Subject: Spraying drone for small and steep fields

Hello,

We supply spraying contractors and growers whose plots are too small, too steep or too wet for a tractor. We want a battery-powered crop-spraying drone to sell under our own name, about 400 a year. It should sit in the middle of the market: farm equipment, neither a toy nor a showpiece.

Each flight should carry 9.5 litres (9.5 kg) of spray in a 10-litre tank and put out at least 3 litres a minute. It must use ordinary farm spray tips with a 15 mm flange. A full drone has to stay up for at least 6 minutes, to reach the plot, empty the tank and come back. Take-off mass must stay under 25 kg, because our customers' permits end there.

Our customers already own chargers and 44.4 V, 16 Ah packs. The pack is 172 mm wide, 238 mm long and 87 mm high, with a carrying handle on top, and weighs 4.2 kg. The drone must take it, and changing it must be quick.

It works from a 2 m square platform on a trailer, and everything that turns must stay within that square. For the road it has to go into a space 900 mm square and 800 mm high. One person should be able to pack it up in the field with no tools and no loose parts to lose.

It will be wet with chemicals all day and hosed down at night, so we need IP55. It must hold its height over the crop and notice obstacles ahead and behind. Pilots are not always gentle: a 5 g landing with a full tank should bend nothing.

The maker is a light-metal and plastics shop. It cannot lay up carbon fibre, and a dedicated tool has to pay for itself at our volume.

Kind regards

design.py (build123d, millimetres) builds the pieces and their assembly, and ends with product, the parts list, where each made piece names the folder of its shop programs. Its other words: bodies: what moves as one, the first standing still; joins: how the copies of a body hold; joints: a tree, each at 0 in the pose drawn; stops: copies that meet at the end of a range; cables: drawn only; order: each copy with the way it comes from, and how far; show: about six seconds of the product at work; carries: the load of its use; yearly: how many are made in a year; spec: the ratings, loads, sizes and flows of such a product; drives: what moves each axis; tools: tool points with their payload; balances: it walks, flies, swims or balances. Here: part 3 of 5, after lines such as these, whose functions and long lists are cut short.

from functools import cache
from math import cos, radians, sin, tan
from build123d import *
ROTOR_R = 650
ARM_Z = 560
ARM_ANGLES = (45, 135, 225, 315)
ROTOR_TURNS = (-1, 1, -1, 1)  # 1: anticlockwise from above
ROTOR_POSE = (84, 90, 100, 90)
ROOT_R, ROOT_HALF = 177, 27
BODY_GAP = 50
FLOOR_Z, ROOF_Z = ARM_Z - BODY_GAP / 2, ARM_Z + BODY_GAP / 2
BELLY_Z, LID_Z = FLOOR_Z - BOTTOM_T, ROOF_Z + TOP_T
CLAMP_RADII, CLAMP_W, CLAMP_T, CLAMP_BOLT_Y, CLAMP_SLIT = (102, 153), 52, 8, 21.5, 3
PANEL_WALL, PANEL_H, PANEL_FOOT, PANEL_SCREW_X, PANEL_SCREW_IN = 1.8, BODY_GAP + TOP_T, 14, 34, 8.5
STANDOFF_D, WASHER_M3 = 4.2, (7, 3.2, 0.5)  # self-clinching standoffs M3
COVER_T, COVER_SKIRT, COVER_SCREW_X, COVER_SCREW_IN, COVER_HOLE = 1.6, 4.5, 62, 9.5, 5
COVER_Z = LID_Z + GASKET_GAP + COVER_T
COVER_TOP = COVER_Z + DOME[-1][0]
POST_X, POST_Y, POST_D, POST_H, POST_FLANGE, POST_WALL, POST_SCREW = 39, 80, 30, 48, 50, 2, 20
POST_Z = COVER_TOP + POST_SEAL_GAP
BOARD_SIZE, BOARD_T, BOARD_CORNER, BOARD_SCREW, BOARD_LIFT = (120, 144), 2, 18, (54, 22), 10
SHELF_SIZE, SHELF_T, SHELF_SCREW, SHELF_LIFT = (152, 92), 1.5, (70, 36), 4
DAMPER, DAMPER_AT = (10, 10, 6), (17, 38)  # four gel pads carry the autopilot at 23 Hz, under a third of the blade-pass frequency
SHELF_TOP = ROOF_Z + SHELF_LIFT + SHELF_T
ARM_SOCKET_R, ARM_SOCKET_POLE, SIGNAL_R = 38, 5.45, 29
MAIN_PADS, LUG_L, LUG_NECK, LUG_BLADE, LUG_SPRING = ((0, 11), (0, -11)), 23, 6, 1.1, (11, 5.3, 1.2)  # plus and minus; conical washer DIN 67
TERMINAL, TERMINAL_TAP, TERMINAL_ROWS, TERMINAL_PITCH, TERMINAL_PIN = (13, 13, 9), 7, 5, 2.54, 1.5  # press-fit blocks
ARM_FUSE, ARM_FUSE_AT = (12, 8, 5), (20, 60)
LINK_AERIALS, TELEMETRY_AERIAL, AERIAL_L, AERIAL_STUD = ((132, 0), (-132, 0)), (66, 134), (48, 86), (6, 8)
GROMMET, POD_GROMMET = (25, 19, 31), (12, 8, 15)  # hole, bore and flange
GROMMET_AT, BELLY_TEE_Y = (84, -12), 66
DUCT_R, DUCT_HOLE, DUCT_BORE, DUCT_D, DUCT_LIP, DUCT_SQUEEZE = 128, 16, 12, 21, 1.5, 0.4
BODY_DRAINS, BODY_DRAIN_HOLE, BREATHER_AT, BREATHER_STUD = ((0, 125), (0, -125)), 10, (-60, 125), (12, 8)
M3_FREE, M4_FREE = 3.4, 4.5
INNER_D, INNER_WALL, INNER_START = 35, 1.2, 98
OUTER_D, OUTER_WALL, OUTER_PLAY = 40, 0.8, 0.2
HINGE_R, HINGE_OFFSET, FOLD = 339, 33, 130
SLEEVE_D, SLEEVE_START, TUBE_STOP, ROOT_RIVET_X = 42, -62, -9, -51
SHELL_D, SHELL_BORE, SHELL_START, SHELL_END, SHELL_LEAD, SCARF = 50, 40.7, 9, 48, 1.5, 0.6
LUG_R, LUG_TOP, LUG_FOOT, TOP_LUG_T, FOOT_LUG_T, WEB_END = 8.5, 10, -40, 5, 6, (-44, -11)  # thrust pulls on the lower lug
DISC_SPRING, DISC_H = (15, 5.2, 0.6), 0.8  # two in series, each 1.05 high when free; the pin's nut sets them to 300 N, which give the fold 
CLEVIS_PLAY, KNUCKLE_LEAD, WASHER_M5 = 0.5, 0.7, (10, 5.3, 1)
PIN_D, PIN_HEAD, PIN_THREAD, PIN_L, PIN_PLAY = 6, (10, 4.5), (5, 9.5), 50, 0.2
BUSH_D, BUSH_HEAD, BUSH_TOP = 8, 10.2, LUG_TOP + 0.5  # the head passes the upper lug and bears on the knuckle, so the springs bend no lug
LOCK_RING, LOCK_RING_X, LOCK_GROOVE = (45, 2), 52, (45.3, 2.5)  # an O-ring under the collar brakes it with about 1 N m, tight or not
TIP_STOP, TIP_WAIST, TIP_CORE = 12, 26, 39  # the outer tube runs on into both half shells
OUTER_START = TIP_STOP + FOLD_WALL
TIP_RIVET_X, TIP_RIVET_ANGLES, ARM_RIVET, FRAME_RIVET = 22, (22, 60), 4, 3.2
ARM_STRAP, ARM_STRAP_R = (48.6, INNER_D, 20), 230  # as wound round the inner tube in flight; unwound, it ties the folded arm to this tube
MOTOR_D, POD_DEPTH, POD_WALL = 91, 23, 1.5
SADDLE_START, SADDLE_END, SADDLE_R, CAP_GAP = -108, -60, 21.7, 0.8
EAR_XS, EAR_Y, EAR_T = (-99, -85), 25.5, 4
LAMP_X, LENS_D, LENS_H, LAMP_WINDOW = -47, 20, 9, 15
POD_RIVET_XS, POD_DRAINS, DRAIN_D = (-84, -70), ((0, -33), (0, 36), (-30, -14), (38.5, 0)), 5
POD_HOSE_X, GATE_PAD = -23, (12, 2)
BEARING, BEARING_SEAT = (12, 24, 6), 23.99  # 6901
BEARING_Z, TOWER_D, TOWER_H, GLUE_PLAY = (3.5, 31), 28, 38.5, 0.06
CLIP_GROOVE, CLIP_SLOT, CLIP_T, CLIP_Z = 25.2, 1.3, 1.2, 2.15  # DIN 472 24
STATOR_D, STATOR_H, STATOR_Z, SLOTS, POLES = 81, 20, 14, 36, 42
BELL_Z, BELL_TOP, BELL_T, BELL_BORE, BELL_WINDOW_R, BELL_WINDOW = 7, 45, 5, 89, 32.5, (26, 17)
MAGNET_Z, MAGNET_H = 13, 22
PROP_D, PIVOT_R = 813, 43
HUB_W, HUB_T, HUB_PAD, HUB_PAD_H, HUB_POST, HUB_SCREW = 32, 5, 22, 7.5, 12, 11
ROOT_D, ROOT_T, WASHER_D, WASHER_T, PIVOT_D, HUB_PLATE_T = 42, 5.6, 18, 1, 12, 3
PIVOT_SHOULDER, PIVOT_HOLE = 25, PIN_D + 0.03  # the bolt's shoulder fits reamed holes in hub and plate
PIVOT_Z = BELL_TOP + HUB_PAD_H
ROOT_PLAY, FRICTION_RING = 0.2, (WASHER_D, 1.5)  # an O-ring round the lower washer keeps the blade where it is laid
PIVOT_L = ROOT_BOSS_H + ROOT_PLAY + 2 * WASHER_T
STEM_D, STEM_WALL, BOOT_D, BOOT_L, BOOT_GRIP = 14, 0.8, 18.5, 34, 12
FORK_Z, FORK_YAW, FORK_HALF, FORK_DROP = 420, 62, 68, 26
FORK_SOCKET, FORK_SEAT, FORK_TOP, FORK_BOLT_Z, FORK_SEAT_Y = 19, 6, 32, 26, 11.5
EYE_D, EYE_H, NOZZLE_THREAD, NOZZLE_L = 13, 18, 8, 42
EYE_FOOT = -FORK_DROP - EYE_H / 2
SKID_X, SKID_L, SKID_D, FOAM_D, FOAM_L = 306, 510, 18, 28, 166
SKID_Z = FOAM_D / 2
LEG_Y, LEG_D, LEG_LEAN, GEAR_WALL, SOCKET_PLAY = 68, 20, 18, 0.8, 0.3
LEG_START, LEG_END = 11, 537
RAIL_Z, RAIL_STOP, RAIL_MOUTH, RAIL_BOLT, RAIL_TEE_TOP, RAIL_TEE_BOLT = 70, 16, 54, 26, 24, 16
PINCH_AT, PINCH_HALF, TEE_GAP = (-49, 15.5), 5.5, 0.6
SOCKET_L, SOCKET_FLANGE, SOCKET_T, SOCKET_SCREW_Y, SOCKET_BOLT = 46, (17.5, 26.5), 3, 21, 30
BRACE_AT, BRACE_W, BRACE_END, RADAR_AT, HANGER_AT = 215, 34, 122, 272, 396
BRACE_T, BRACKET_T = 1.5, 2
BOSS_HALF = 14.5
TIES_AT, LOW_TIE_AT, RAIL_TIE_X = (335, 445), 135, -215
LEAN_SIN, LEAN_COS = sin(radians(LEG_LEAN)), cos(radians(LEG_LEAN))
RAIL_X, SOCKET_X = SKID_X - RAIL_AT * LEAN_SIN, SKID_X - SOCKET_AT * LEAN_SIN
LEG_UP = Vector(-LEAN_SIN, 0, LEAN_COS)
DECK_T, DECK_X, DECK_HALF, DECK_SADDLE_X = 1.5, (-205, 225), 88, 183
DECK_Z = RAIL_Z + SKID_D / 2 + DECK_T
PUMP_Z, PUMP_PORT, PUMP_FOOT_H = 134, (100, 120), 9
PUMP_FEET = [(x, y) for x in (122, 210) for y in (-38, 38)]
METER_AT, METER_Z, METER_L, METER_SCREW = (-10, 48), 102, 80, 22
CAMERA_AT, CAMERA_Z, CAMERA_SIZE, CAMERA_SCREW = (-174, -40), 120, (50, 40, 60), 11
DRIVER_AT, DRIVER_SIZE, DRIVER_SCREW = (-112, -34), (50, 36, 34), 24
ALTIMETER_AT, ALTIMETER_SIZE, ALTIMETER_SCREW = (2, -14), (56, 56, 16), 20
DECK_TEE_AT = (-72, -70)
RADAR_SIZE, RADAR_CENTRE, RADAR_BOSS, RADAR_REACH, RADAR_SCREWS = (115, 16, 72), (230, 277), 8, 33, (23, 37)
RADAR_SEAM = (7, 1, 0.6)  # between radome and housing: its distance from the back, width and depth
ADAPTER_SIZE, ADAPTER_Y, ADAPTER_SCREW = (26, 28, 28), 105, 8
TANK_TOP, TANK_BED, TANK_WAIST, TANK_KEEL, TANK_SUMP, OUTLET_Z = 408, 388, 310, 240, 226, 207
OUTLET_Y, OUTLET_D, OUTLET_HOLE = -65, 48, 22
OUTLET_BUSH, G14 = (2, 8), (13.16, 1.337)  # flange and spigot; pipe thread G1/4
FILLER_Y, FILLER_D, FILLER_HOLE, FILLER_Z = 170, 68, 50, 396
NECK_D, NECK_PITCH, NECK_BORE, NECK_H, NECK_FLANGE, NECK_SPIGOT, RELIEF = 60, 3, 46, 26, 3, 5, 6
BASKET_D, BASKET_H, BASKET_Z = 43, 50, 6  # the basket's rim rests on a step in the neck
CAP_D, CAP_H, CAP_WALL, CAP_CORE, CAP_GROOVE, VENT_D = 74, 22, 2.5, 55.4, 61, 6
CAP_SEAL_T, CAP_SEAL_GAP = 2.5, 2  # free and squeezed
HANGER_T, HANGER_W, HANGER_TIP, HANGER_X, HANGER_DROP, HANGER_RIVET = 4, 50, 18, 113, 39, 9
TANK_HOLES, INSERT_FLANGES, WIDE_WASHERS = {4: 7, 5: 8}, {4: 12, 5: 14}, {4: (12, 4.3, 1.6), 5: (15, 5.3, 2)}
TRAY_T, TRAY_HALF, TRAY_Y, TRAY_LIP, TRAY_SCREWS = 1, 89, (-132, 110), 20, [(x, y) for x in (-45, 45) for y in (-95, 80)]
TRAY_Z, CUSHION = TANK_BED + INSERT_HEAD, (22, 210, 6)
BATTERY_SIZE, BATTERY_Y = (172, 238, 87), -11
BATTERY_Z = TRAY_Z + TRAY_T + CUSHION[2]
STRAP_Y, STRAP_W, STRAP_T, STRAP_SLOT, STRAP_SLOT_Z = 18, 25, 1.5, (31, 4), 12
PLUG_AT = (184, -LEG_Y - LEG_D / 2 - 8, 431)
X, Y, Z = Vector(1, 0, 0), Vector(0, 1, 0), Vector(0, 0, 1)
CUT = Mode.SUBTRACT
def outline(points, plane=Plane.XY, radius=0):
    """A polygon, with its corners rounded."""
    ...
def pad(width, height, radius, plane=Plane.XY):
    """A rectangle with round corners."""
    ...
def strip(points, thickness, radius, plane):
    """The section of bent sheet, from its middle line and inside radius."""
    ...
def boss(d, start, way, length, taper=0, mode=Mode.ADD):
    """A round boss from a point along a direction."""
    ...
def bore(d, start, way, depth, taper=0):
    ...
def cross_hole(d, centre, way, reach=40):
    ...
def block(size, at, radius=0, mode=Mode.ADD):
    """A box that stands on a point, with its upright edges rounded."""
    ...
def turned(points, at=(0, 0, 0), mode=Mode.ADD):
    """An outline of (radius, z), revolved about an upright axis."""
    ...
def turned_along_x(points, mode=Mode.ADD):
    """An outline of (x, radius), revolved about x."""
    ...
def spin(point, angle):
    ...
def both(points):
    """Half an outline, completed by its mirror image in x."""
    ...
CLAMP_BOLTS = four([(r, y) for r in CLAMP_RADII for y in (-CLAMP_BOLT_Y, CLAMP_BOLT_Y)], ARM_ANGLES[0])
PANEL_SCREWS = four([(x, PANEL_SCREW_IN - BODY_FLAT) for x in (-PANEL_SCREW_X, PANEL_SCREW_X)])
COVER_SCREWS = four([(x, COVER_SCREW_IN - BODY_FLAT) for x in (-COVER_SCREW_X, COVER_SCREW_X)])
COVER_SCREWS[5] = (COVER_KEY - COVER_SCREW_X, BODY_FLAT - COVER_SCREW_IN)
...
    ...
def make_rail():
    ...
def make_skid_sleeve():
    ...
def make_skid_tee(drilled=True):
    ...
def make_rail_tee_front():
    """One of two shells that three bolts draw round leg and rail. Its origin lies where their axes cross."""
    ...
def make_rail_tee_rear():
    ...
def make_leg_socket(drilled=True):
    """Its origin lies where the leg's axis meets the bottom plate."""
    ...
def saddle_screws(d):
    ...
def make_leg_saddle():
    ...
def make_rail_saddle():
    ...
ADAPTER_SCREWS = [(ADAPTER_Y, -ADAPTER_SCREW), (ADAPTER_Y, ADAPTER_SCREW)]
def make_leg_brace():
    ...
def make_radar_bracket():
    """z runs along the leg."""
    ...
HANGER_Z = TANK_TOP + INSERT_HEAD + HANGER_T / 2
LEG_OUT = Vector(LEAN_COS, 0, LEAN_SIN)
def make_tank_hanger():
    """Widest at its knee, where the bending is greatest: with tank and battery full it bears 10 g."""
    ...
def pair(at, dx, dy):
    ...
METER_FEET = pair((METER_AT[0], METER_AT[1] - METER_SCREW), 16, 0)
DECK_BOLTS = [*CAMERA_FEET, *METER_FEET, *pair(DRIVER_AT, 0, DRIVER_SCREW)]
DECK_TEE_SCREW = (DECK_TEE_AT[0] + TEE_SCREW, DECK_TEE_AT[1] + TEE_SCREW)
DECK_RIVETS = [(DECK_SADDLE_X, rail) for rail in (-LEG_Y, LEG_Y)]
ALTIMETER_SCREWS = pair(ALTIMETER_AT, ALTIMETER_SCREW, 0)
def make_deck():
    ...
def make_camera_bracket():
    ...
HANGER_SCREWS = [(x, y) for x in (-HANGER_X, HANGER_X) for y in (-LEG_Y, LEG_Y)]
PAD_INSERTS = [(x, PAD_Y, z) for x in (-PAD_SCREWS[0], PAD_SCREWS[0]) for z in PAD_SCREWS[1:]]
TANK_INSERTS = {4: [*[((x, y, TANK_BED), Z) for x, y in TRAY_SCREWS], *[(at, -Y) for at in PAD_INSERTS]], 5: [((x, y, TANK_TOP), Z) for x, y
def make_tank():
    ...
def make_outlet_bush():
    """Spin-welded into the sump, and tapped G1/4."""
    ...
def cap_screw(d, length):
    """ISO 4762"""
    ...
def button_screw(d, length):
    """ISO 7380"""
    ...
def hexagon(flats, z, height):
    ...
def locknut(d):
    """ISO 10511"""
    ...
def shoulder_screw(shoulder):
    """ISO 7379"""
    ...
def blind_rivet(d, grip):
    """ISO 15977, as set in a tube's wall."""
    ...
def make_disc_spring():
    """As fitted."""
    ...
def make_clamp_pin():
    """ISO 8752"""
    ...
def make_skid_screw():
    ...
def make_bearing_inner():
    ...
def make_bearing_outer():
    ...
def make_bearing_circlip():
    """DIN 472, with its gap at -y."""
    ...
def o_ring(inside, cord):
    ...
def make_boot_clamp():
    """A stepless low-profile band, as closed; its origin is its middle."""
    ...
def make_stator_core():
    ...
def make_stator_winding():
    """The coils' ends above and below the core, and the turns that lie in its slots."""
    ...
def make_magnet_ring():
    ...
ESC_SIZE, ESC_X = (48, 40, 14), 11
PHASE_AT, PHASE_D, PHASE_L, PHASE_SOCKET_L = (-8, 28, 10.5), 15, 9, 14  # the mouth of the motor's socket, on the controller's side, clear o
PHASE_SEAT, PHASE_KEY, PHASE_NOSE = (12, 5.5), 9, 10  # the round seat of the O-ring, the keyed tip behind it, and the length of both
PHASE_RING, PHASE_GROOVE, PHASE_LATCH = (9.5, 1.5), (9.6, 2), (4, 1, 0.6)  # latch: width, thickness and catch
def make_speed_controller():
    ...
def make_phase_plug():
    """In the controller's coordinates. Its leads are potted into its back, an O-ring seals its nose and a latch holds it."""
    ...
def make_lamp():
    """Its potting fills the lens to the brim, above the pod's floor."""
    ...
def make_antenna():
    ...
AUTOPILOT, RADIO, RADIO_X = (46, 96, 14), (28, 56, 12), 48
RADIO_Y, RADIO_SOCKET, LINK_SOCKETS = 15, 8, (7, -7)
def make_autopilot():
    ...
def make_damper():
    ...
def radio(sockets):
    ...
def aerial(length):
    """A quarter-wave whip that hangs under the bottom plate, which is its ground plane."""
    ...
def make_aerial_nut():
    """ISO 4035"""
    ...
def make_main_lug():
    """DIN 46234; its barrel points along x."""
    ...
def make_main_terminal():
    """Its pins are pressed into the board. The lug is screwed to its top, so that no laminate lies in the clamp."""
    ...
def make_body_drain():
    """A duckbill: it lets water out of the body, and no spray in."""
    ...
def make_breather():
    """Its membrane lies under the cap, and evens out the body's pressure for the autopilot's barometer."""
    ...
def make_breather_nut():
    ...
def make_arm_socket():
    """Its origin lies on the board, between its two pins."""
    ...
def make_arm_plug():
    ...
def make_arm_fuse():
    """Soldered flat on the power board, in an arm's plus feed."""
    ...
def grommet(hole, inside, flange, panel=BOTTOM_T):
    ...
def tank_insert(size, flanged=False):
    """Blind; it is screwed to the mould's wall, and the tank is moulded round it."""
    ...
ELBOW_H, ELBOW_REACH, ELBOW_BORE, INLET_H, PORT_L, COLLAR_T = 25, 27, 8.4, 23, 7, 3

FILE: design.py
def make_outlet_elbow():
    with BuildPart() as elbow:
        hexagon(16, 0, 5.5)
        boss(G14[0], (0, 0, 0), -Z, PORT_L)
        boss(15, (0, 0, 5.5), Z, ELBOW_H - 5.5)
        boss(21, (-9.5, 0, ELBOW_H), X, ELBOW_REACH + 9.5)
        fillet(elbow.faces().sort_by(Axis.X)[0].edges(), 4)
        bore(ELBOW_BORE, (0, 0, -PORT_L), Z, ELBOW_H + PORT_L)
        bore(9, (-5, 0, ELBOW_H), X, 40)
        bore(12.2, (9, 0, ELBOW_H), X, 40)
    return elbow.part


def release_collar(hose):
    return sleeve(hose * 1.25 + 3, hose + 0.2, COLLAR_T, 0.6)


def make_inlet_fitting():
    with BuildPart() as fitting:
        hexagon(20, 0, 5.5)
        boss(19.8, (0, 0, 0), Z, INLET_H)
        boss(G14[0], (0, 0, 0), -Z, PORT_L)
        cross_hole(8.5, (0, 0, 0), Z)
        bore(12.2, (0, 0, 3), Z, INLET_H)
    return fitting.part


TEE_REACH, TEE_BODY = 22, 13.2

def push_in_tee(run, branch):
    """The run lies along x and the branch along +y."""
    with BuildPart() as tee:
        boss(TEE_BODY, (-TEE_REACH, 0, 0), X, 2 * TEE_REACH)
        boss(TEE_BODY - 0.6, (0, 0, 0), Y, TEE_REACH)
        block((12, 12, 4), (8, 8, -2))
        boss(7.5, (TEE_SCREW, TEE_SCREW, -TEE_BODY / 2), Z, TEE_BODY)
        cross_hole(M3_FREE, (TEE_SCREW, TEE_SCREW, 0), Z)
        cross_hole(run + 0.2, (0, 0, 0), X)
        bore(branch - 2.5, (0, 0, 0), Y, TEE_REACH)
        bore(branch + 0.2, (0, 8, 0), Y, TEE_REACH)
    return tee.part


def make_deck_tee():
    return push_in_tee(8, 8)


def make_belly_tee():
    return push_in_tee(6, 8)


SPLIT_BODY, SPLIT_REACH, SPLIT_SCREW = 11.5, 14, 9
SPLIT_AT = (-SPLIT_SCREW, FORK_SEAT_Y + SPLIT_BODY / 2, FORK_BOLT_Z - SPLIT_SCREW)


def make_fork_tee():
    """In the fork's coordinates: the fork's bolt passes through its mounting hole."""
    at, eye = Vector(SPLIT_AT), Vector(0, FORK_SEAT_Y, FORK_BOLT_Z)
    with BuildPart() as tee:
        boss(10, at - X * SPLIT_REACH, X, 2 * SPLIT_REACH)
        boss(SPLIT_BODY - 0.4, at - Z * 6, Z, 6 + SPLIT_REACH)
        block((SPLIT_SCREW, 4, SPLIT_SCREW), at + X * SPLIT_SCREW / 2)
        boss(7, eye, Y, SPLIT_BODY)
        cross_hole(4.2, at, X)
        bore(6.2, at - Z * 3, Z, 30)
        cross_hole(M3_FREE, eye, Y)
    return tee.part


VALVE_Z, BARB_TOP = -20, EYE_H + 12


def make_nozzle_body():
    """A barbed inlet, a diaphragm anti-drip valve at the side and a seat for a quarter-turn cap."""
    with BuildPart() as body:
        turned([(0, -NOZZLE_L), (6.5, -NOZZLE_L), (6.5, -2), (6, 0), (NOZZLE_THREAD / 2, 0), (NOZZLE_THREAD / 2, EYE_H), (1.4, EYE_H + 2), (1.4, BARB_TOP - 5), (1.75, BARB_TOP - 5), (1.25, BARB_TOP), (0, BARB_TOP)])
        boss(12, (-8, 0, VALVE_Z), X, 18)
        with BuildSketch(Plane((9, 0, VALVE_Z), z_dir=X)):
            Circle(10)
            with PolarLocations(10, 8):
                Circle(1.4)
        extrude(amount=11)
        boss(12, (20, 0, VALVE_Z), X, 8, 8)
        cross_hole(1.8, (0, 0, 0), Z, 60)
    return body.part


def make_nozzle_cap():
    """Its bore takes the 15 mm flange of a standard farm spray tip."""
    with BuildPart() as cap:
        turned([(0, 8), (10.5, 8), (10.5, -4), (8.5, -7), (0, -7)])
        block((6, 30, 9), (0, 0, -2), 2)
        bore(13, (0, 0, 0), Z, 8)
        bore(15, (0, 0, 0), -Z, 2)
        cross_hole(7, (0, 0, 0), Z)
    return cap.part


def make_spray_tip():
    with BuildPart() as tip:
        turned([(0.6, -16), (2, -16), (3.45, -13), (3.45, -2), (7.45, -2), (7.45, 0), (1.3, 0), (1.3, -13)])
        block((1, 8, 1.5), (0, 0, -16), mode=CUT)
    return tip.part


PUMP_BASE_Z, PUMP_PORT_Y, PUMP_OUT_Y = DECK_Z + PUMP_FOOT_H, 36, 50
PUMP_ROTOR = [(134, 0), (134, 3), (162, 3), (162, 12), (204, 12), (204, 3), (232, 3), (232, 0)]


def make_pump():
    """Pressure switch, valve head, eccentric housing and motor, on one foot; its shaft is the x axis."""
    port_x, port_z, base = PUMP_PORT[0], PUMP_PORT[1] - PUMP_Z, PUMP_BASE_Z - PUMP_Z
    with BuildPart() as pump:
        turned_along_x([(148, 0), (148, 29.5), (153, 29.5), (153, 28), (211, 28), (211, 29.5), (216, 29.5), (216, 27), (229, 26), (232, 22), (232, 0)])
        extrude(pad(56, 56, 12, Plane.YZ.offset(122)), amount=27)
        extrude(pad(60, 58, 10, Plane.YZ.offset(78)), amount=44)
        extrude(pad(30, 26, 9, Plane.YZ.offset(34)), amount=45)
        block((104, 30, 10), (148, 0, 22), 5)
        block((108, 94, 3), ((PUMP_FEET[0][0] + PUMP_FEET[-1][0]) / 2, 0, base), 9)
        block((84, 40, 18), (166, 0, base + 2), 4)
        boss(22, (port_x, -PUMP_PORT_Y, port_z), Y, PUMP_PORT_Y + PUMP_OUT_Y + 9)
        boss(15, (port_x, PUMP_OUT_Y, port_z), -X, 24)
        for y in (-22, 22):
            for z in (-21, 21):
                boss(7, (78, y, z), -X, 3)
        for y in (-29, 29):
            boss(8, (114, y, 0), X, 39)
            boss(5.5, (114, y, 0), -X, 2.5)
        turned_along_x([(x, r + 0.05 if r < 5 else r + 0.6) if r else (x, 0) for x, r in PUMP_ROTOR], CUT)
        boss(24, (126, 0, 0), X, 16, mode=CUT)
        bore(G14[0], (port_x, -PUMP_PORT_Y, port_z), Y, 10)
        bore(8, (port_x, -PUMP_PORT_Y, port_z), Y, PUMP_PORT_Y + PUMP_OUT_Y + 4)
        bore(8.2, (port_x, PUMP_OUT_Y, port_z), -X, 30)
        for x, y in PUMP_FEET:
            cross_hole(M4_FREE, (x, y, base), Z, 3)
    return pump.part


def make_pump_rotor():
    with BuildPart() as rotor:
        turned_along_x(PUMP_ROTOR)
        boss(16, (128, 0, 1.5), X, 10)
    return rotor.part


def make_flowmeter():
    base = DECK_Z - METER_Z
    with BuildPart() as meter:
        turned_along_x([(-METER_L / 2, 3), (-METER_L / 2, 8), (-26, 8), (-26, 11), (-20, 11), (-18, 14), (18, 14), (20, 11), (26, 11), (26, 8), (METER_L / 2, 8), (METER_L / 2, 3)])
        block((32, 22, 12), (0, 0, 6), 4)
        block((28, 16, -base - 8), (0, 0, base), 2)
        block((44, 38, 3), (0, -9, base), 4)
        for x, y in METER_FEET:
            cross_hole(M3_FREE, (x - METER_AT[0], y - METER_AT[1], base), Z, 3)
    return meter.part


def make_pump_driver():
    with BuildPart() as unit:
        block(DRIVER_SIZE, (0, 0, 0), 3)
        block((16, 2 * DRIVER_SCREW + 9, 3), (0, 0, 0), 4)
        for x in range(-18, 19, 6):
            block((2.5, DRIVER_SIZE[1], 3), (x, 0, DRIVER_SIZE[2] - 3), mode=CUT)
        for x, y in pair((0, 0), 0, DRIVER_SCREW):
            cross_hole(M3_FREE, (x, y, 0), Z, 3)
    return unit.part


UNIT_TAP = 8  # depth of the M3 holes in the sensors


def make_camera():
    wide, deep, high = CAMERA_SIZE
    with BuildPart() as camera:
        block((wide - 3, deep - 3, high - 9), (0, 0, 0), 5)
        block((wide, deep, 9), (0, 0, high - 9), 5)
        block((wide - 18, deep - 14, 4), (0, 0, high), 3)
        extrude(pad(wide - 20, high - 26, 3, Plane((0, 1.5 - deep / 2, high / 2 - 4), x_dir=X, z_dir=Y)), amount=1.5, mode=CUT)
        boss(22, (0, deep / 2 - 2, high / 2), Y, 12)
        bore(15, (0, deep / 2 + 10, high / 2), -Y, 2, 20)
        for x, y in pair((0, 0), CAMERA_SCREW, 0):
            bore(3, (x, y, 0), Z, UNIT_TAP)
    return camera.part


def make_height_radar():
    with BuildPart() as radar:
        block(ALTIMETER_SIZE, (0, 0, -ALTIMETER_SIZE[2]), 6)
        chamfer(radar.edges().group_by(Axis.Z)[0], 2)
        for x, y in pair((0, 0), ALTIMETER_SCREW, 0):
            bore(3, (x, y, 0), -Z, UNIT_TAP)
    return radar.part


RADAR_HOLES = [Vector(SKID_X - RADAR_CENTRE[0], 0, SKID_Z - RADAR_CENTRE[1]) + LEG_UP * RADAR_AT + LEG_OUT * x for x in RADAR_SCREWS]


def make_obstacle_radar():
    """It looks along +y; its origin is on the mounting pad at its back."""
    (wide, deep, high), (seam, gap, sunk) = RADAR_SIZE, RADAR_SEAM
    back = Plane((0, RADAR_BOSS, 0), x_dir=X, z_dir=Y)
    with BuildPart() as radar:
        extrude(pad(wide, high, 3, back), amount=deep)
        chamfer(radar.faces().sort_by(Axis.Y)[-1].edges(), 1.2)
        extrude(pad(wide - 10, high - 10, 8, back), amount=2, mode=CUT)
        extrude(pad(wide + 2, high + 2, 3, back.offset(seam)), amount=gap, mode=CUT)
        extrude(pad(wide - 2 * sunk, high - 2 * sunk, 3 - sunk, back.offset(seam)), amount=gap)
        extrude(pad(64, 40, 4, Plane((6, 0, 4), x_dir=X, z_dir=Y)), amount=RADAR_BOSS + 2)
        for x in (-1, 1):
            for z in (-1, 1):
                corner = Vector(x * (wide / 2 - 7), RADAR_BOSS + 2, z * (high / 2 - 7))
                boss(8, corner, -Y, 2)
                boss(5.5, corner, -Y, 4)
                with BuildSketch(Plane(corner - Y * 4, z_dir=Y)):
                    RegularPolygon(1.25, 6, major_radius=False)
                extrude(amount=1.5, mode=CUT)
        for at in RADAR_HOLES:
            bore(3, at, Y, UNIT_TAP)
    return radar.part


def make_radar_adapter():
    """It stands out along +z from the brace."""
    long, wide, high = ADAPTER_SIZE
    with BuildPart() as unit:
        block((long, wide, high), (0, 0, 0), 2)
        for y in (-7, 0, 7):
            block((long, 3, 5), (0, y, high - 5), mode=CUT)
        for y in (-ADAPTER_SCREW, ADAPTER_SCREW):
            bore(3, (0, y, 0), Z, UNIT_TAP)
    return unit.part


BATTERY_FACE = -BATTERY_SIZE[1] / 2 + 3
SOCKET_PLACE, BUTTON_PLACE, GAUGE_PLACE = (62, 62), (-50, 73), (-17, 73)


def make_battery():
    wide, long, high = BATTERY_SIZE
    with BuildPart() as battery:
        extrude(outline(both([(wide / 2 - 9, -long / 2), (wide / 2, 9 - long / 2), (wide / 2, long / 2 - 9), (wide / 2 - 9, long / 2)])), amount=36)
        extrude(outline(both([(wide / 2 - 9, BATTERY_FACE), (wide / 2, BATTERY_FACE + 9), (wide / 2, -BATTERY_FACE - 9), (wide / 2 - 9, -BATTERY_FACE)])), amount=high)
        chamfer(battery.edges().group_by(Axis.Z)[-1], 3)
        with BuildSketch(Plane.XZ.offset(long / 2)):
            with Locations((-10, 20)):
                with GridLocations(11.5, 0, 8, 1):
                    SlotOverall(20, 4.5, rotation=112)
        extrude(amount=-4, mode=CUT)
        block((12, 8, high - 36), (30, BATTERY_FACE - 1, 36), mode=CUT)
        block((3, 4, 18), (-70, BATTERY_FACE, high - 22), mode=CUT)
        for side in (1, -1):
            extrude(pad(96, 30, 8, Plane((side * wide / 2, -42, 58), x_dir=Y, z_dir=-side * X)), amount=2.5, mode=CUT)
            extrude(pad(96, 12, 5, Plane((side * wide / 2, -42, 18), x_dir=Y, z_dir=-side * X)), amount=2.5, mode=CUT)
        extrude(strip([(-52, high - 3), (-30, high + 14), (30, high + 14), (52, high - 3)], 5, 14, Plane.XZ.offset(38)), amount=22)
    return battery.part


def make_battery_socket():
    with BuildPart() as socket:
        block((24, 30, 12), (0, 0, 0), 3)
        for y in (-7, 7):
            bore(8, (0, y, 12), -Z, 5)
    return socket.part


def make_battery_button():
    with BuildPart() as button:
        turned([(0, 0), (7, 0), (7, 1), (6, 2), (0, 2)])
    return button.part


def make_battery_gauge():
    with BuildPart() as gauge:
        block((44, 13, 0.6), (0, 0, 0), 1)
        for x in (-16.5, -5.5, 5.5, 16.5):
            block((7, 9, 1.4), (x, 0, 0))
    return gauge.part


def make_strap():
    """Each end passes through a slot in the tray and is fastened back on itself."""
    side, back, low, top = (BATTERY_SIZE[0] + STRAP_T) / 2, TRAY_HALF + 1.3, TRAY_Z + STRAP_SLOT_Z + 2 - STRAP_T / 2, BATTERY_Z + BATTERY_SIZE[2] + STRAP_T / 2
    with BuildPart() as strap:
        extrude(strip(both([(back, low + 8), (back, low), (side, low), (side, top)]), STRAP_T, 0.5, Plane.XZ), amount=STRAP_W / 2, both=True)
        for way in (1, -1):
            tail = [(back, low + 6), (back, low + 10), (side + STRAP_T - 0.2, low + 22), (side + STRAP_T - 0.2, low + 60)]
            extrude(strip([(way * x, z) for x, z in tail], STRAP_T, 0.5, Plane.XZ), amount=STRAP_W / 2, both=True)
    return strap.part


PLUG_L, PLUG_POLE = 19, 9


def make_plug_half():
    """Its mating face is y = 0."""
    with BuildPart() as plug:
        extrude(pad(16, 38, 6, Plane((0, 0, 0), x_dir=X, z_dir=Y)), amount=PLUG_L - 5)
        for z in (-PLUG_POLE, PLUG_POLE):
            boss(13, (0, 0, z), Y, PLUG_L)
        for y in (8.5, 11.5):
            for x in (-8, 8):
                block((1.6, 1.6, 20), (x, y, -10), mode=CUT)
        block((20, 4, 4), (0, 4.3, -2), mode=CUT)  # for a tie
    return plug.part


def make_plug_tie():
    """It holds the aircraft's half of the plug to the right rear leg, and leaves the battery's half free."""
    leg = (SKID_X - (PLUG_AT[2] - SKID_Z) * LEAN_SIN / LEAN_COS - PLUG_AT[0], -LEG_Y - PLUG_AT[1])
    with BuildPart() as tie:
        with BuildSketch() as held:
            with Locations((-6, 0)):
                Rectangle(PLUG_L - 11, 16, align=(Align.MAX, Align.CENTER))
            with Locations(leg):
                Circle(LEG_D / 2 + 0.9)
            make_hull()
        extrude(offset(held.sketch, 1.1, mode=Mode.PRIVATE), amount=1.25, both=True)
        extrude(held.sketch, amount=1.25, both=True, mode=CUT)
    return tie.part


def tube_tie(d):
    """It goes round a tube and the lines that lie on its +y side."""
    with BuildPart() as tie:
        with BuildSketch() as held:
            Circle(d / 2)
            with Locations((0, d / 2 + 4.2)):
                SlotOverall(15, 8.4)
            make_hull()
        extrude(offset(held.sketch, 1.2, mode=Mode.PRIVATE), amount=1.8, both=True)
        block((6.4, 4.6, 6.2), (0, d / 2 + 10.7, -3.1))
        extrude(held.sketch, amount=1.8, both=True, mode=CUT)
    return tie.part


# Where each copy lies

def at(point, up=Z):
    """A place whose z axis points along up."""
    return Location(Plane(Vector(*point), z_dir=up))


def level(points, z, up=Z):
    return [at((x, y, z), up) for x, y in points]


def on(frames, *places):
    return [frame * place for frame in frames for place in places]


def way_of(place, local=Z):
    return (place * Pos(local)).position - place.position


def cross_bolts(side):
    """Seats of the bolts through the tees and sockets: heads toward the tail, nuts toward the nose."""
    centres = [*on(LEGS, *[Pos(0, 0, s) for s in LEG_BOLTS]), *on(RAIL_TEES, Pos(-RAIL_BOLT, 0, 0))]
    return [at(c.position + side * BOSS_HALF * Y, side * Y) for c in centres]


def pinch_bolts(side):
    return [at(c.position + side * PINCH_HALF * Y, side * Y) for c in on(RAIL_TEES, Pos(PINCH_AT[0], 0, PINCH_AT[1]))]


ARMS = [Rot(0, 0, angle) * Pos(0, 0, ARM_Z) for angle in ARM_ANGLES]
HINGES = on(ARMS, Pos(HINGE_R, 0, 0))
PODS = on(ARMS, Pos(ROTOR_R, 0, 0))
ROTORS = [pod * Rot(0, 0, angle) for pod, angle in zip(PODS, ROTOR_POSE)]
PIVOTS = on(ROTORS, *[Rot(0, 0, a) * Pos(PIVOT_R, 0, PIVOT_Z) for a in (0, 180)])
FORKS = [Pos(pod.position.X, pod.position.Y, FORK_Z) * Rot(0, 0, FORK_YAW + 180 if pod.position.X > 0 else 180 - FORK_YAW) for pod in PODS]
NOZZLES = on(FORKS, *[Rot(0, 0, a) * Pos(FORK_HALF, 0, EYE_FOOT) for a in (0, 180)])
SIDES = [Rot(0, 0, 0), Rot(0, 0, 180)]
LEAN = Rot(0, -LEG_LEAN, 0)
LEGS = on(SIDES, *[Pos(SKID_X, y, SKID_Z) * LEAN for y in (-LEG_Y, LEG_Y)])  # right rear, right front, left front, left rear
RAIL_TEES = on(SIDES, *[Pos(RAIL_X, y, RAIL_Z) for y in (-LEG_Y, LEG_Y)])
RADAR_LEGS = on(LEGS[1::2], Pos(0, 0, RADAR_AT))
BRACES = on(SIDES, Pos(SKID_X, 0, SKID_Z) * LEAN * Location(Plane((-LEG_D / 2 - BRACE_T, 0, BRACE_AT), x_dir=Y, z_dir=X)))
BRACE_SADDLES, HANGER_SADDLES = [on(LEGS, Pos(0, 0, s) * Rot(0, 0, 90)) for s in (BRACE_AT, HANGER_AT)]
RADAR_SADDLES = on(RADAR_LEGS, Rot(0, 0, -90))
DECK_SADDLES = [Location(Plane((x, y, RAIL_Z), x_dir=Y, z_dir=X)) for x in (-DECK_SADDLE_X, DECK_SADDLE_X) for y in (-LEG_Y, LEG_Y)]
OUTLET = Location(Plane((0, OUTLET_Y, OUTLET_Z - OUTLET_BUSH[0]), x_dir=-Y, z_dir=-Z))
INLET = at((PUMP_PORT[0], -PUMP_PORT_Y, PUMP_PORT[1]), -Y)
DECK_TEE = Pos(*DECK_TEE_AT, DECK_Z + TEE_BODY / 2)
BELLY_TEES = on(SIDES, Pos(0, -BELLY_TEE_Y, BELLY_Z - TEE_BODY / 2))
BATTERY = Pos(0, BATTERY_Y, BATTERY_Z)
BOARD_Z = FLOOR_Z + BOARD_LIFT
LUG_Z = BOARD_Z + BOARD_T + TERMINAL[2]
DISCS_Z = LUG_FOOT - WASHER_M5[2] - DISC_H
BOOTS = on(FORKS, Pos(0, 0, ARM_Z - POD_DEPTH - FORK_Z))
CONTROLLERS = on(PODS, Pos(ESC_X, 0, POD_WALL - POD_DEPTH))
ARM_SOCKETS = on(ARMS, Pos(ARM_SOCKET_R, 0, BOARD_Z + BOARD_T - ARM_Z))
LEG_TIES = [*[(leg, s) for leg in (1, 2, 3) for s in TIES_AT], (2, LOW_TIE_AT)]
POSTS = [(-POST_X, POST_Y), (POST_X, POST_Y)]


def saddle_heads(saddles, d, plate):
    return on(saddles, *[at((x, d / 2 + plate, 0), Y) for x in saddle_screws(d)])


def on_battery(place):
    return [BATTERY * Location(Plane((place[0], BATTERY_FACE, place[1]), x_dir=X, z_dir=-Y))]


PLACES = {
    "Bottom plate": [Pos(0, 0, BELLY_Z)],
    "Top plate": [Pos(0, 0, ROOF_Z)],
    "Cover standoff": level(COVER_SCREWS, ROOF_Z),
    "Shelf standoff": level(SHELF_SCREWS, ROOF_Z),
    "Arm clamp": on(ARMS, *[Pos(r, 0, 0) * Location(Plane((0, 0, 0), x_dir=Y, z_dir=X)) for r in CLAMP_RADII]),
    "Clamp pin": on(ARMS, at((CLAMP_RADII[1], 0, BODY_GAP / 2), -Z)),
    "Clamp bolt": level(CLAMP_BOLTS, LID_Z),
    "Clamp nut": level(CLAMP_BOLTS, BELLY_Z, -Z),
    "Side panel": [Rot(0, 0, 90 * k) * Pos(0, 0, FLOOR_Z) for k in range(4)],
    "Panel screw": level(PANEL_SCREWS, BELLY_Z, -Z),
    "Panel nut": level(PANEL_SCREWS, FLOOR_Z + PANEL_WALL - 0.04),
    "Cover gasket": [Pos(0, 0, LID_Z)],
    "Cover": [Pos(0, 0, COVER_Z)],
    "Cover washer": level(COVER_SCREWS, COVER_Z),
    "Cover screw": level(COVER_SCREWS, COVER_Z + WASHER_M3[2]),
    "Post seal": [Pos(x, y, COVER_TOP) for x, y in POSTS],
    "Antenna post": [Pos(x, y, POST_Z) for x, y in POSTS],
    "Antenna": level(POSTS, POST_Z + POST_H),
    "Post screw": level(POST_SCREWS, POST_Z + POST_WALL),
    "Post nut": level(POST_SCREWS, COVER_TOP - COVER_T, -Z),
    "Power board": [Pos(0, 0, BOARD_Z)],
    "Arm socket": ARM_SOCKETS,
    "Arm plug": ARM_SOCKETS,
    "Arm fuse": level(both([ARM_FUSE_AT, (ARM_FUSE_AT[0], -ARM_FUSE_AT[1])]), BOARD_Z + BOARD_T),
    "Main terminal": level(MAIN_PADS, BOARD_Z + BOARD_T),
    "Terminal guard": [Pos(0, 0, BOARD_Z + BOARD_T)],
    "Main lug": [Pos(x, y, LUG_Z) for x, y in MAIN_PADS],
    "Lug spring": level(MAIN_PADS, LUG_Z + LUG_BLADE),
    "Lug screw": level(MAIN_PADS, LUG_Z + LUG_BLADE + LUG_SPRING[2]),
    "Board spacer": level(BOARD_SCREWS, FLOOR_Z),
    "Board screw": level(BOARD_SCREWS, BOARD_Z + BOARD_T),
    "Board nut": level(BOARD_SCREWS, BELLY_Z, -Z),
    "Grommet": level([GROMMET_AT, spin(GROMMET_AT, 180)], FLOOR_Z),
    "Hose duct": on(ARMS, Pos(DUCT_R, 0, 0)),
    "Body drain": level(BODY_DRAINS, FLOOR_Z),
    "Breather": level([BREATHER_AT], BELLY_Z),
    "Breather nut": level([BREATHER_AT], FLOOR_Z),
    "Avionics shelf": [Pos(0, 0, SHELF_TOP - SHELF_T)],
    "Shelf screw": level(SHELF_SCREWS, SHELF_TOP),
    "Damper": level(DAMPERS, SHELF_TOP),
    "Autopilot": [Pos(0, 0, SHELF_TOP + DAMPER[2])],
    "Telemetry radio": [Pos(-RADIO_X, RADIO_Y, SHELF_TOP) * Rot(0, 0, 180)],
    "Video link": [Pos(RADIO_X, RADIO_Y, SHELF_TOP)],
    "Link aerial": level(LINK_AERIALS, BELLY_Z),
    "Telemetry aerial": level([TELEMETRY_AERIAL], BELLY_Z),
    "Aerial nut": level([*LINK_AERIALS, TELEMETRY_AERIAL], FLOOR_Z),
    "Belly tee": BELLY_TEES,
    "Tee screw": [*level(BELLY_TEE_SCREWS, FLOOR_Z), *level([DECK_TEE_SCREW], DECK_Z - DECK_T, -Z)],
    "Tee nut": [*level(BELLY_TEE_SCREWS, BELLY_Z - TEE_BODY, -Z), *level([DECK_TEE_SCREW], DECK_Z + TEE_BODY)],

    "Inner tube": on(ARMS, Pos(INNER_START, 0, 0)),
    "Arm bung": on(ARMS, Location(Plane((INNER_START, 0, 0), x_dir=Y, z_dir=X))),
    "Root ring": on(ARMS, at((ROOT_R, 0, 0), X)),
    "Arm strap": on(ARMS, at((ARM_STRAP_R, 0, 0), X)),
    "Hinge root": HINGES,
    "Root rivet": on(HINGES, *[at(X * ROOT_RIVET_X + way * (SLEEVE_D / 2 + 1), way) for way in (-Y, Y)]),
    "Hinge bush": on(HINGES, Pos(0, -HINGE_OFFSET, 0)),
    "Hinge pin": on(HINGES, Pos(0, -HINGE_OFFSET, BUSH_TOP)),
    "Pin washer": on(HINGES, at((0, -HINGE_OFFSET, LUG_FOOT), -Z)),
    "Disc spring": on(HINGES, *[at((0, -HINGE_OFFSET, DISCS_Z), way) for way in (Z, -Z)]),
    "Pin nut": on(HINGES, at((0, -HINGE_OFFSET, DISCS_Z - DISC_H), -Z)),
    "Hinge tip": HINGES,
    "Fold bush": on(HINGES, at((TIP_STOP, 0, 0), X)),
    "Lock ring": on(HINGES, at((LOCK_RING_X, 0, 0), X)),
    "Hinge rivet": on(HINGES, *[at(X * TIP_RIVET_X + way * SHELL_D / 2, way) for way in TIP_RIVET_WAYS]),
    "Lock collar": on(HINGES, at((0, 0, 0), X)),
    "Outer tube": on(ARMS, Pos(HINGE_R + OUTER_START, 0, 0)),

    "Motor pod": PODS,
    "Pod cap": PODS,
    "Pod screw": on(PODS, *level(EAR_SCREWS, CAP_GAP + EAR_T)),
    "Pod rivet": on(PODS, *[at((x, 0, -SADDLE_R), -Z) for x in POD_RIVET_XS]),
    "Pod grommet": on(PODS, Pos(POD_HOSE_X, 0, POD_WALL - POD_DEPTH)),
    "Lamp lens": on(PODS, Pos(LAMP_X, 0, -POD_DEPTH)),
    "Lamp": on(PODS, Pos(LAMP_X, 0, 2.5 - LENS_H - POD_DEPTH)),
    "Speed controller": CONTROLLERS,
    "Phase plug": CONTROLLERS,
    "Phase seal": on(CONTROLLERS, at(Vector(PHASE_AT) + X * PHASE_SEAT[1] / 2, X)),
    "Motor base": PODS,
    "Motor screw": on(PODS, *level(MOTOR_SCREWS, -POD_DEPTH, -Z)),
    "Stator core": on(PODS, Pos(0, 0, STATOR_Z)),
    "Stator winding": on(PODS, Pos(0, 0, STATOR_Z)),
    "Bearing outer ring": on(PODS, *[Pos(0, 0, z) for z in BEARING_Z]),
    "Bearing inner ring": on(PODS, *[Pos(0, 0, z) for z in BEARING_Z]),
    "Bearing spacer": on(PODS, Pos(0, 0, BEARING_Z[0] + BEARING[2])),
    "Bearing circlip": on(PODS, Pos(0, 0, CLIP_Z + CLIP_SLOT - CLIP_T)),
    "Motor bell": ROTORS,
    "Magnet ring": on(ROTORS, Pos(0, 0, MAGNET_Z)),
    "Motor shaft": ROTORS,
    "Inner spacer": on(ROTORS, Pos(0, 0, BEARING_Z[0] + BEARING[2])),
    "Shaft spacer": on(ROTORS, Pos(0, 0, BEARING_Z[1] + BEARING[2])),
    "Shaft washer": on(ROTORS, Pos(0, 0, BEARING_Z[0] - SHAFT_WASHER[2])),
    "Shaft screw": on(ROTORS, at((0, 0, BEARING_Z[0] - SHAFT_WASHER[2]), -Z)),

    "Prop hub": on(ROTORS, Pos(0, 0, BELL_TOP)),
    "Hub screw": on(ROTORS, *level(HUB_SCREWS, BELL_TOP + HUB_T)),
    "Hub plate": on(ROTORS, Pos(0, 0, PIVOT_Z + PIVOT_L)),
    "Hub spacer": on(ROTORS, Pos(0, 0, PIVOT_Z)),
    "Hub centre screw": on(ROTORS, Pos(0, 0, PIVOT_Z + PIVOT_L + HUB_PLATE_T)),
    "Pivot bush": PIVOTS,
    "Blade washer": on(PIVOTS, Pos(0, 0, 0), Pos(0, 0, PIVOT_L - WASHER_T)),
    "Friction ring": on(PIVOTS, Pos(0, 0, (WASHER_T + ROOT_PLAY) / 2)),
    "Pivot bolt": on(PIVOTS, at((0, 0, HUB_SINK[1] - HUB_PAD_H), -Z)),
    "Pivot nut": on(PIVOTS, Pos(0, 0, PIVOT_L + HUB_PLATE_T)),
    "Blade bush": on(PIVOTS, Pos(0, 0, WASHER_T + ROOT_PLAY)),
    "Blade ccw": on([p for i, p in enumerate(PIVOTS) if ROTOR_TURNS[i // 2] > 0], Pos(0, 0, WASHER_T + ROOT_PLAY)),
    "Blade cw": on([p for i, p in enumerate(PIVOTS) if ROTOR_TURNS[i // 2] < 0], Pos(0, 0, WASHER_T + ROOT_PLAY)),

    "Stem boot": BOOTS,
    "Boot clamp": on(BOOTS, Pos(0, 0, sum(SPIGOT_WAIST) / 2), Pos(0, 0, BOOT_GRIP / 2 - BOOT_L)),
    "Stem": on(FORKS, Pos(0, 0, FORK_SEAT)),
    "Fork": FORKS,
    "Fork tee": FORKS,
    "Fork tee collar": on(FORKS, Pos(SPLIT_AT) * Pos(0, 0, SPLIT_REACH)),
    "Fork bolt": on(FORKS, at((0, FORK_SEAT_Y + SPLIT_BODY, FORK_BOLT_Z), Y)),
    "Fork nut": on(FORKS, at((0, -FORK_SEAT_Y, FORK_BOLT_Z), -Y)),
    "Nozzle body": NOZZLES,
    "Nozzle cap": on(NOZZLES, Pos(0, 0, -NOZZLE_L)),
    "Spray tip": on(NOZZLES, Pos(0, 0, -NOZZLE_L)),

    "Skid": on(SIDES, Pos(SKID_X, -SKID_L / 2, SKID_Z) * LEAN),
    "Skid sleeve": on(SIDES, *[Pos(SKID_X, 0, SKID_Z) * Rot(0, 0, a) * Pos(0, SKID_L / 2 - FOAM_L, 0) for a in (0, 180)]),
    "Skid tee": LEGS,
    "Skid screw": on(LEGS, at((-SKID_SEAT, 0, 0), -X)),
    "Leg": on(LEGS, Pos(0, 0, LEG_START)),
    "Rail tee front": RAIL_TEES,
    "Rail tee rear": RAIL_TEES,
    "Rail": [Pos(-RAIL_HALF, y, RAIL_Z) for y in (-LEG_Y, LEG_Y)],
    "Cross bolt": cross_bolts(-1),
    "Cross nut": cross_bolts(1),
    "Pinch screw": pinch_bolts(-1),
    "Pinch nut": pinch_bolts(1),
    "Leg socket": on(SIDES, *[Pos(SOCKET_X, y, BELLY_Z) for y in (-LEG_Y, LEG_Y)]),
    "Socket screw": level(SOCKET_SCREWS, FLOOR_Z),
    "Socket nut": level(SOCKET_SCREWS, BELLY_Z - SOCKET_T, -Z),
    "Leg saddle": [*BRACE_SADDLES, *HANGER_SADDLES, *RADAR_SADDLES],
    "Rail saddle": DECK_SADDLES,

    "Saddle screw": [*saddle_heads(BRACE_SADDLES, LEG_D, BRACE_T), *saddle_heads(HANGER_SADDLES, LEG_D, HANGER_T), *saddle_heads(RADAR_SADDLES, LEG_D, BRACKET_T), *saddle_heads(DECK_SADDLES, SKID_D, DECK_T)],
    "Leg tie": [LEGS[leg] * Pos(0, 0, s) * Rot(0, 0, 180 * (leg % 2)) for leg, s in LEG_TIES],
    "Rail tie": [Location(Plane((RAIL_TIE_X, LEG_Y, RAIL_Z), x_dir=Y, z_dir=X))],
    "Brace rivet": on(LEGS, at((-LEG_D / 2 - BRACE_T, 0, LEG_RIVETS[0]), -X)),
    "Hanger rivet": on(LEGS, at((-LEG_D / 2 - HANGER_T, 0, LEG_RIVETS[1]), -X)),
    "Deck rivet": level(DECK_RIVETS, DECK_Z),
    "Leg brace": BRACES,
    "Radar adapter": on(BRACES, Pos(ADAPTER_Y, 0, 0) * Rot(180, 0, 0)),
    "Adapter screw": on(BRACES, *level(ADAPTER_SCREWS, BRACE_T)),
    "Radar bracket": RADAR_LEGS,
    "Obstacle radar": on(SIDES, Pos(RADAR_CENTRE[0], LEG_Y + RADAR_REACH, RADAR_CENTRE[1])),
    "Radar screw": on(RADAR_LEGS, *[at((x, RADAR_REACH - BRACKET_T, 0), -Y) for x in RADAR_SCREWS]),

    "Deck": [Pos(0, 0, DECK_Z - DECK_T)],
    "Pump": [Pos(0, 0, PUMP_Z)],
    "Pump rotor": [Pos(0, 0, PUMP_Z)],
    "Pump mount": level(PUMP_FEET, DECK_Z),
    "Pump screw": level(PUMP_FEET, DECK_Z - DECK_T, -Z),
    "Pump nut": level(PUMP_FEET, PUMP_BASE_Z + 3),
    "Inlet fitting": [INLET],
    "Inlet collar": [INLET * Pos(0, 0, INLET_H)],
    "Flowmeter": [Pos(*METER_AT, METER_Z)],
    "Pump driver": [Pos(*DRIVER_AT, DECK_Z)],
    "Camera bracket": [Pos(0, 0, 0)],
    "Camera": [Pos(*CAMERA_AT, CAMERA_Z)],
    "Camera screw": level(pair(CAMERA_AT, CAMERA_SCREW, 0), CAMERA_Z - BRACKET_T, -Z),
    "Height radar": [Pos(*ALTIMETER_AT, DECK_Z - DECK_T)],
    "Height radar screw": level(ALTIMETER_SCREWS, DECK_Z),
    "Deck bolt": [*level(DECK_BOLTS[:2], DECK_Z + BRACKET_T), *level(DECK_BOLTS[2:], DECK_Z + 3)],
    "Deck nut": level(DECK_BOLTS, DECK_Z - DECK_T, -Z),
    "Deck tee": [DECK_TEE],
    "Deck tee collar": on([DECK_TEE], *[at(way * TEE_REACH, way) for way in (-X, X, Y)]),

    "Tank": [Pos(0, 0, 0)],
    "Tank insert": [at(point, -Y) for point in PAD_INSERTS],
    "Tray insert": level(TRAY_SCREWS, TANK_BED),
    "Hanger insert": [at(point, way) for point, way in TANK_INSERTS[5]],
    "Tank hanger": on(SIDES, *[Pos(0, y, 0) for y in (-LEG_Y, LEG_Y)]),
    "Hanger washer": level(HANGER_SCREWS, HANGER_Z + HANGER_T / 2),
    "Hanger screw": level(HANGER_SCREWS, HANGER_Z + HANGER_T / 2 + WIDE_WASHERS[5][2]),
    "Outlet bush": [Pos(0, OUTLET_Y, OUTLET_Z)],
    "Strainer": [Pos(0, OUTLET_Y, OUTLET_Z - OUTLET_BUSH[0] + PORT_L)],
    "Outlet elbow": [OUTLET],
    "Outlet collar": [OUTLET * at((ELBOW_REACH, 0, ELBOW_H), X)],
    "Filler neck": [Pos(0, FILLER_Y, FILLER_Z)],
    "Filler basket": [Pos(0, FILLER_Y, FILLER_Z + BASKET_Z)],
    "Cap seal": [Pos(0, FILLER_Y, FILLER_Z + NECK_H)],
    "Filler cap": [Pos(0, FILLER_Y, FILLER_Z + NECK_H + CAP_SEAL_GAP)],
    "Vent valve": [Pos(0, FILLER_Y, FILLER_Z + NECK_H + CAP_SEAL_GAP + CAP_WALL)],
    "Battery tray": [Pos(0, 0, TRAY_Z)],
    "Tray washer": level(TRAY_SCREWS, TRAY_Z + TRAY_T),
    "Tray screw": level(TRAY_SCREWS, TRAY_Z + TRAY_T + WIDE_WASHERS[4][2]),
    "Battery cushion": [Pos(x, BATTERY_Y, TRAY_Z + TRAY_T) for x in (-70, 70)],
    "Battery": [BATTERY],
    "Battery socket": on_battery(SOCKET_PLACE),
    "Battery button": on_battery(BUTTON_PLACE),
    "Battery gauge": on_battery(GAUGE_PLACE),
    "Strap": [Pos(0, STRAP_Y, 0)],
    "Main socket": [Pos(PLUG_AT) * Rot(0, 0, 90)],
    "Main plug": [Pos(PLUG_AT) * Rot(0, 0, -90)],
    "Plug tie": [Pos(PLUG_AT)],
}


def placed(name, piece):
    return [place * piece for place in PLACES[name]]


if __name__ == "__main__":
    assembly = Compound(children=[
        *placed("Bottom plate", make_bottom_plate()),  # Bottom plate
        *placed("Top plate", make_top_plate()),  # Top plate
        *placed("Cover standoff", sleeve(STANDOFF_D, 3, COVER_Z - ROOF_Z, lead=0)),  # Cover standoff
        *placed("Shelf standoff", sleeve(STANDOFF_D, 3, SHELF_LIFT, lead=0)),  # Shelf standoff
        *placed("Arm clamp", make_arm_clamp()),  # Arm clamp
        *placed("Clamp pin", make_clamp_pin()),  # Clamp pin
        *placed("Clamp bolt", cap_screw(4, 60)),  # Clamp bolt
        *placed("Clamp nut", locknut(4)),  # Clamp nut
        *placed("Side panel", make_side_panel()),  # Side panel
        *placed("Panel screw", button_screw(3, 10)),  # Panel screw
        *placed("Panel nut", locknut(3)),  # Panel nut
        *placed("Cover gasket", make_cover_gasket()),  # Cover gasket
        *placed("Cover", make_cover()),  # Cover
        *placed("Cover washer", sleeve(*WASHER_M3, lead=0)),  # Cover washer
        *placed("Cover screw", button_screw(3, 6)),  # Cover screw
        *placed("Post seal", make_post_seal()),  # Post seal
        *placed("Antenna post", make_antenna_post()),  # Antenna post
        *placed("Antenna", make_antenna()),  # Antenna
        *placed("Post screw", button_screw(3, 12)),  # Post screw
        *placed("Post nut", locknut(3)),  # Post nut
        *placed("Power board", make_power_board()),  # Power board
        *placed("Arm socket", make_arm_socket()),  # Arm socket
        *placed("Arm plug", make_arm_plug()),  # Arm plug
        *placed("Arm fuse", make_arm_fuse()),  # Arm fuse
        *placed("Main terminal", make_main_terminal()),  # Main terminal
        *placed("Terminal guard", make_terminal_guard()),  # Terminal guard
        *placed("Main lug", make_main_lug()),  # Main lug
        *placed("Lug spring", sleeve(*LUG_SPRING, lead=0)),  # Lug spring
        *placed("Lug screw", button_screw(5, 8)),  # Lug screw
        *placed("Board spacer", sleeve(6, 3.2, BOARD_LIFT, lead=0)),  # Board spacer
        *placed("Board screw", cap_screw(3, 20)),  # Board screw
        *placed("Board nut", locknut(3)),  # Board nut
        *placed("Grommet", grommet(*GROMMET)),  # Grommet
        *placed("Hose duct", make_hose_duct()),  # Hose duct
        *placed("Body drain", make_body_drain()),  # Body drain
        *placed("Breather", make_breather()),  # Breather
        *placed("Breather nut", make_breather_nut()),  # Breather nut
        *placed("Avionics shelf", make_avionics_shelf()),  # Avionics shelf
        *placed("Shelf screw", button_screw(3, 6)),  # Shelf screw
        *placed("Damper", make_damper()),  # Damper
        *placed("Autopilot", make_autopilot()),  # Autopilot
        *placed("Telemetry radio", radio([0])),  # Telemetry radio
        *placed("Video link", radio(LINK_SOCKETS)),  # Video link
        *placed("Link aerial", aerial(AERIAL_L[0])),  # Link aerial
        *placed("Telemetry aerial", aerial(AERIAL_L[1])),  # Telemetry aerial
        *placed("Aerial nut", make_aerial_nut()),  # Aerial nut
        *placed("Belly tee", make_belly_tee()),  # Belly tee
        *placed("Tee screw", button_screw(3, 20)),  # Tee screw
        *placed("Tee nut", locknut(3)),  # Tee nut
        *placed("Inner tube", make_inner_tube()),  # Inner tube
        *placed("Arm bung", make_arm_bung()),  # Arm bung
        *placed("Root ring", make_root_ring()),  # Root ring
        *placed("Arm strap", sleeve(*ARM_STRAP)),  # Arm strap
        *placed("Hinge root", make_hinge_root()),  # Hinge root
        *placed("Root rivet", blind_rivet(ARM_RIVET, (SLEEVE_D - INNER_D) / 2 + 1 + INNER_WALL)),  # Root rivet
        *placed("Hinge bush", make_hinge_bush()),  # Hinge bush
        *placed("Hinge pin", shoulder_screw(PIN_L)),  # Hinge pin
        *placed("Pin washer", sleeve(*WASHER_M5, lead=0)),  # Pin washer
        *placed("Disc spring", make_disc_spring()),  # Disc spring
        *placed("Pin nut", locknut(5)),  # Pin nut
        *placed("Hinge tip", make_hinge_tip()),  # Hinge tip
        *placed("Fold bush", make_fold_bush()),  # Fold bush
        *placed("Lock ring", o_ring(*LOCK_RING)),  # Lock ring
        *placed("Hinge rivet", blind_rivet(ARM_RIVET, (SHELL_D - OUTER_D) / 2 + OUTER_WALL)),  # Hinge rivet
        *placed("Lock collar", make_lock_collar()),  # Lock collar
        *placed("Outer tube", make_outer_tube()),  # Outer tube
        *placed("Motor pod", make_motor_pod()),  # Motor pod
        *placed("Pod cap", make_pod_cap()),  # Pod cap
        *placed("Pod screw", cap_screw(3, 10)),  # Pod screw
        *placed("Pod rivet", blind_rivet(ARM_RIVET, SADDLE_R - OUTER_D / 2 + OUTER_WALL)),  # Pod rivet
        *placed("Pod grommet", grommet(*POD_GROMMET, POD_WALL)),  # Pod grommet
        *placed("Lamp lens", make_lamp_lens()),  # Lamp lens
        *placed("Lamp", make_lamp()),  # Lamp
        *placed("Speed controller", make_speed_controller()),  # Speed controller
        *placed("Phase plug", make_phase_plug()),  # Phase plug
        *placed("Phase seal", o_ring(*PHASE_RING)),  # Phase seal
        *placed("Motor base", make_motor_base()),  # Motor base
        *placed("Motor screw", button_screw(4, 30)),  # Motor screw
        *placed("Stator core", make_stator_core()),  # Stator core
        *placed("Stator winding", make_stator_winding()),  # Stator winding
        *placed("Bearing outer ring", make_bearing_outer()),  # Bearing outer ring
        *placed("Bearing inner ring", make_bearing_inner()),  # Bearing inner ring
        *placed("Bearing spacer", make_bearing_spacer()),  # Bearing spacer
        *placed("Bearing circlip", make_bearing_circlip()),  # Bearing circlip
        *placed("Motor bell", make_motor_bell()),  # Motor bell
        *placed("Magnet ring", make_magnet_ring()),  # Magnet ring
        *placed("Motor shaft", make_motor_shaft()),  # Motor shaft
        *placed("Inner spacer", make_inner_spacer()),  # Inner spacer
        *placed("Shaft spacer", make_shaft_spacer()),  # Shaft spacer
        *placed("Shaft washer", make_shaft_washer()),  # Shaft washer
        *placed("Shaft screw", button_screw(5, 12)),  # Shaft screw
        *placed("Prop hub", make_prop_hub()),  # Prop hub
        *placed("Hub screw", button_screw(4, 10)),  # Hub screw
        *placed("Hub plate", make_hub_plate()),  # Hub plate
        *placed("Hub spacer", make_hub_spacer()),  # Hub spacer
        *placed("Hub centre screw", button_screw(3, 30)),  # Hub centre screw
        *placed("Pivot bush", make_pivot_bush()),  # Pivot bush
        *placed("Blade washer", sleeve(WASHER_D, PIVOT_D + 0.2, WASHER_T, lead=0)),  # Blade washer
        *placed("Friction ring", o_ring(*FRICTION_RING)),  # Friction ring
        *placed("Pivot bolt", shoulder_screw(PIVOT_SHOULDER)),  # Pivot bolt
        *placed("Pivot nut", locknut(5)),  # Pivot nut
        *placed("Blade bush", make_blade_bush()),  # Blade bush
        *placed("Blade ccw", make_blade_ccw()),  # Blade ccw
        *placed("Blade cw", make_blade_cw()),  # Blade cw
        *placed("Stem boot", make_stem_boot()),  # Stem boot
        *placed("Boot clamp", make_boot_clamp()),  # Boot clamp
        *placed("Stem", make_stem()),  # Stem
        *placed("Fork", make_fork()),  # Fork
        *placed("Fork tee", make_fork_tee()),  # Fork tee
        *placed("Fork tee collar", release_collar(6)),  # Fork tee collar
        *placed("Fork bolt", cap_screw(3, 40)),  # Fork bolt
        *placed("Fork nut", locknut(3)),  # Fork nut
        *placed("Nozzle body", make_nozzle_body()),  # Nozzle body
        *placed("Nozzle cap", make_nozzle_cap()),  # Nozzle cap
        *placed("Spray tip", make_spray_tip()),  # Spray tip
        *placed("Skid", make_skid()),  # Skid
        *placed("Skid sleeve", make_skid_sleeve()),  # Skid sleeve
        *placed("Skid tee", make_skid_tee()),  # Skid tee
        *placed("Skid screw", make_skid_screw()),  # Skid screw
        *placed("Leg", make_leg()),  # Leg
        *placed("Rail tee front", make_rail_tee_front()),  # Rail tee front
        *placed("Rail tee rear", make_rail_tee_rear()),  # Rail tee rear
        *placed("Rail", make_rail()),  # Rail
        *placed("Cross bolt", button_screw(3, 35)),  # Cross bolt
        *placed("Cross nut", locknut(3)),  # Cross nut
        *placed("Pinch screw", button_screw(3, 16)),  # Pinch screw
        *placed("Pinch nut", locknut(3)),  # Pinch nut
        *placed("Leg socket", make_leg_socket()),  # Leg socket
        *placed("Socket screw", cap_screw(4, 12)),  # Socket screw
        *placed("Socket nut", locknut(4)),  # Socket nut
        *placed("Leg saddle", make_leg_saddle()),  # Leg saddle
        *placed("Rail saddle", make_rail_saddle()),  # Rail saddle
        *placed("Saddle screw", button_screw(3, 10)),  # Saddle screw
        *placed("Leg tie", tube_tie(LEG_D)),  # Leg tie
        *placed("Rail tie", tube_tie(SKID_D)),  # Rail tie
        *placed("Brace rivet", blind_rivet(FRAME_RIVET, BRACE_T + GEAR_WALL)),  # Brace rivet
        *placed("Hanger rivet", blind_rivet(FRAME_RIVET, HANGER_T + GEAR_WALL)),  # Hanger rivet
        *placed("Deck rivet", blind_rivet(FRAME_RIVET, DECK_T + GEAR_WALL)),  # Deck rivet
        *placed("Leg brace", make_leg_brace()),  # Leg brace
        *placed("Radar adapter", make_radar_adapter()),  # Radar adapter
        *placed("Adapter screw", button_screw(3, 8)),  # Adapter screw
        *placed("Radar bracket", make_radar_bracket()),  # Radar bracket
        *placed("Obstacle radar", make_obstacle_radar()),  # Obstacle radar
        *placed("Radar screw", button_screw(3, 8)),  # Radar screw
        *placed("Deck", make_deck()),  # Deck
        *placed("Pump", make_pump()),  # Pump
        *placed("Pump rotor", make_pump_rotor()),  # Pump rotor
        *placed("Pump mount", sleeve(16, 4.2, PUMP_FOOT_H, 1)),  # Pump mount
        *placed("Pump screw", button_screw(4, 20)),  # Pump screw
        *placed("Pump nut", locknut(4)),  # Pump nut
        *placed("Inlet fitting", make_inlet_fitting()),  # Inlet fitting
        *placed("Inlet collar", release_collar(12)),  # Inlet collar
        *placed("Flowmeter", make_flowmeter()),  # Flowmeter
        *placed("Pump driver", make_pump_driver()),  # Pump driver
        *placed("Camera bracket", make_camera_bracket()),  # Camera bracket
        *placed("Camera", make_camera()),  # Camera
        *placed("Camera screw", button_screw(3, 8)),  # Camera screw
        *placed("Height radar", make_height_radar()),  # Height radar
        *placed("Height radar screw", button_screw(3, 8)),  # Height radar screw
        *placed("Deck bolt", button_screw(3, 10)),  # Deck bolt
        *placed("Deck nut", locknut(3)),  # Deck nut
        *placed("Deck tee", make_deck_tee()),  # Deck tee
        *placed("Deck tee collar", release_collar(8)),  # Deck tee collar
        *placed("Tank", make_tank()),  # Tank
        *placed("Tank insert", tank_insert(4)),  # Tank insert
        *placed("Tray insert", tank_insert(4, flanged=True)),  # Tray insert
        *placed("Hanger insert", tank_insert(5, flanged=True)),  # Hanger insert
        *placed("Tank hanger", make_tank_hanger()),  # Tank hanger
        *placed("Hanger washer", sleeve(*WIDE_WASHERS[5], lead=0)),  # Hanger washer
        *placed("Hanger screw", button_screw(5, 16)),  # Hanger screw
        *placed("Outlet bush", make_outlet_bush()),  # Outlet bush
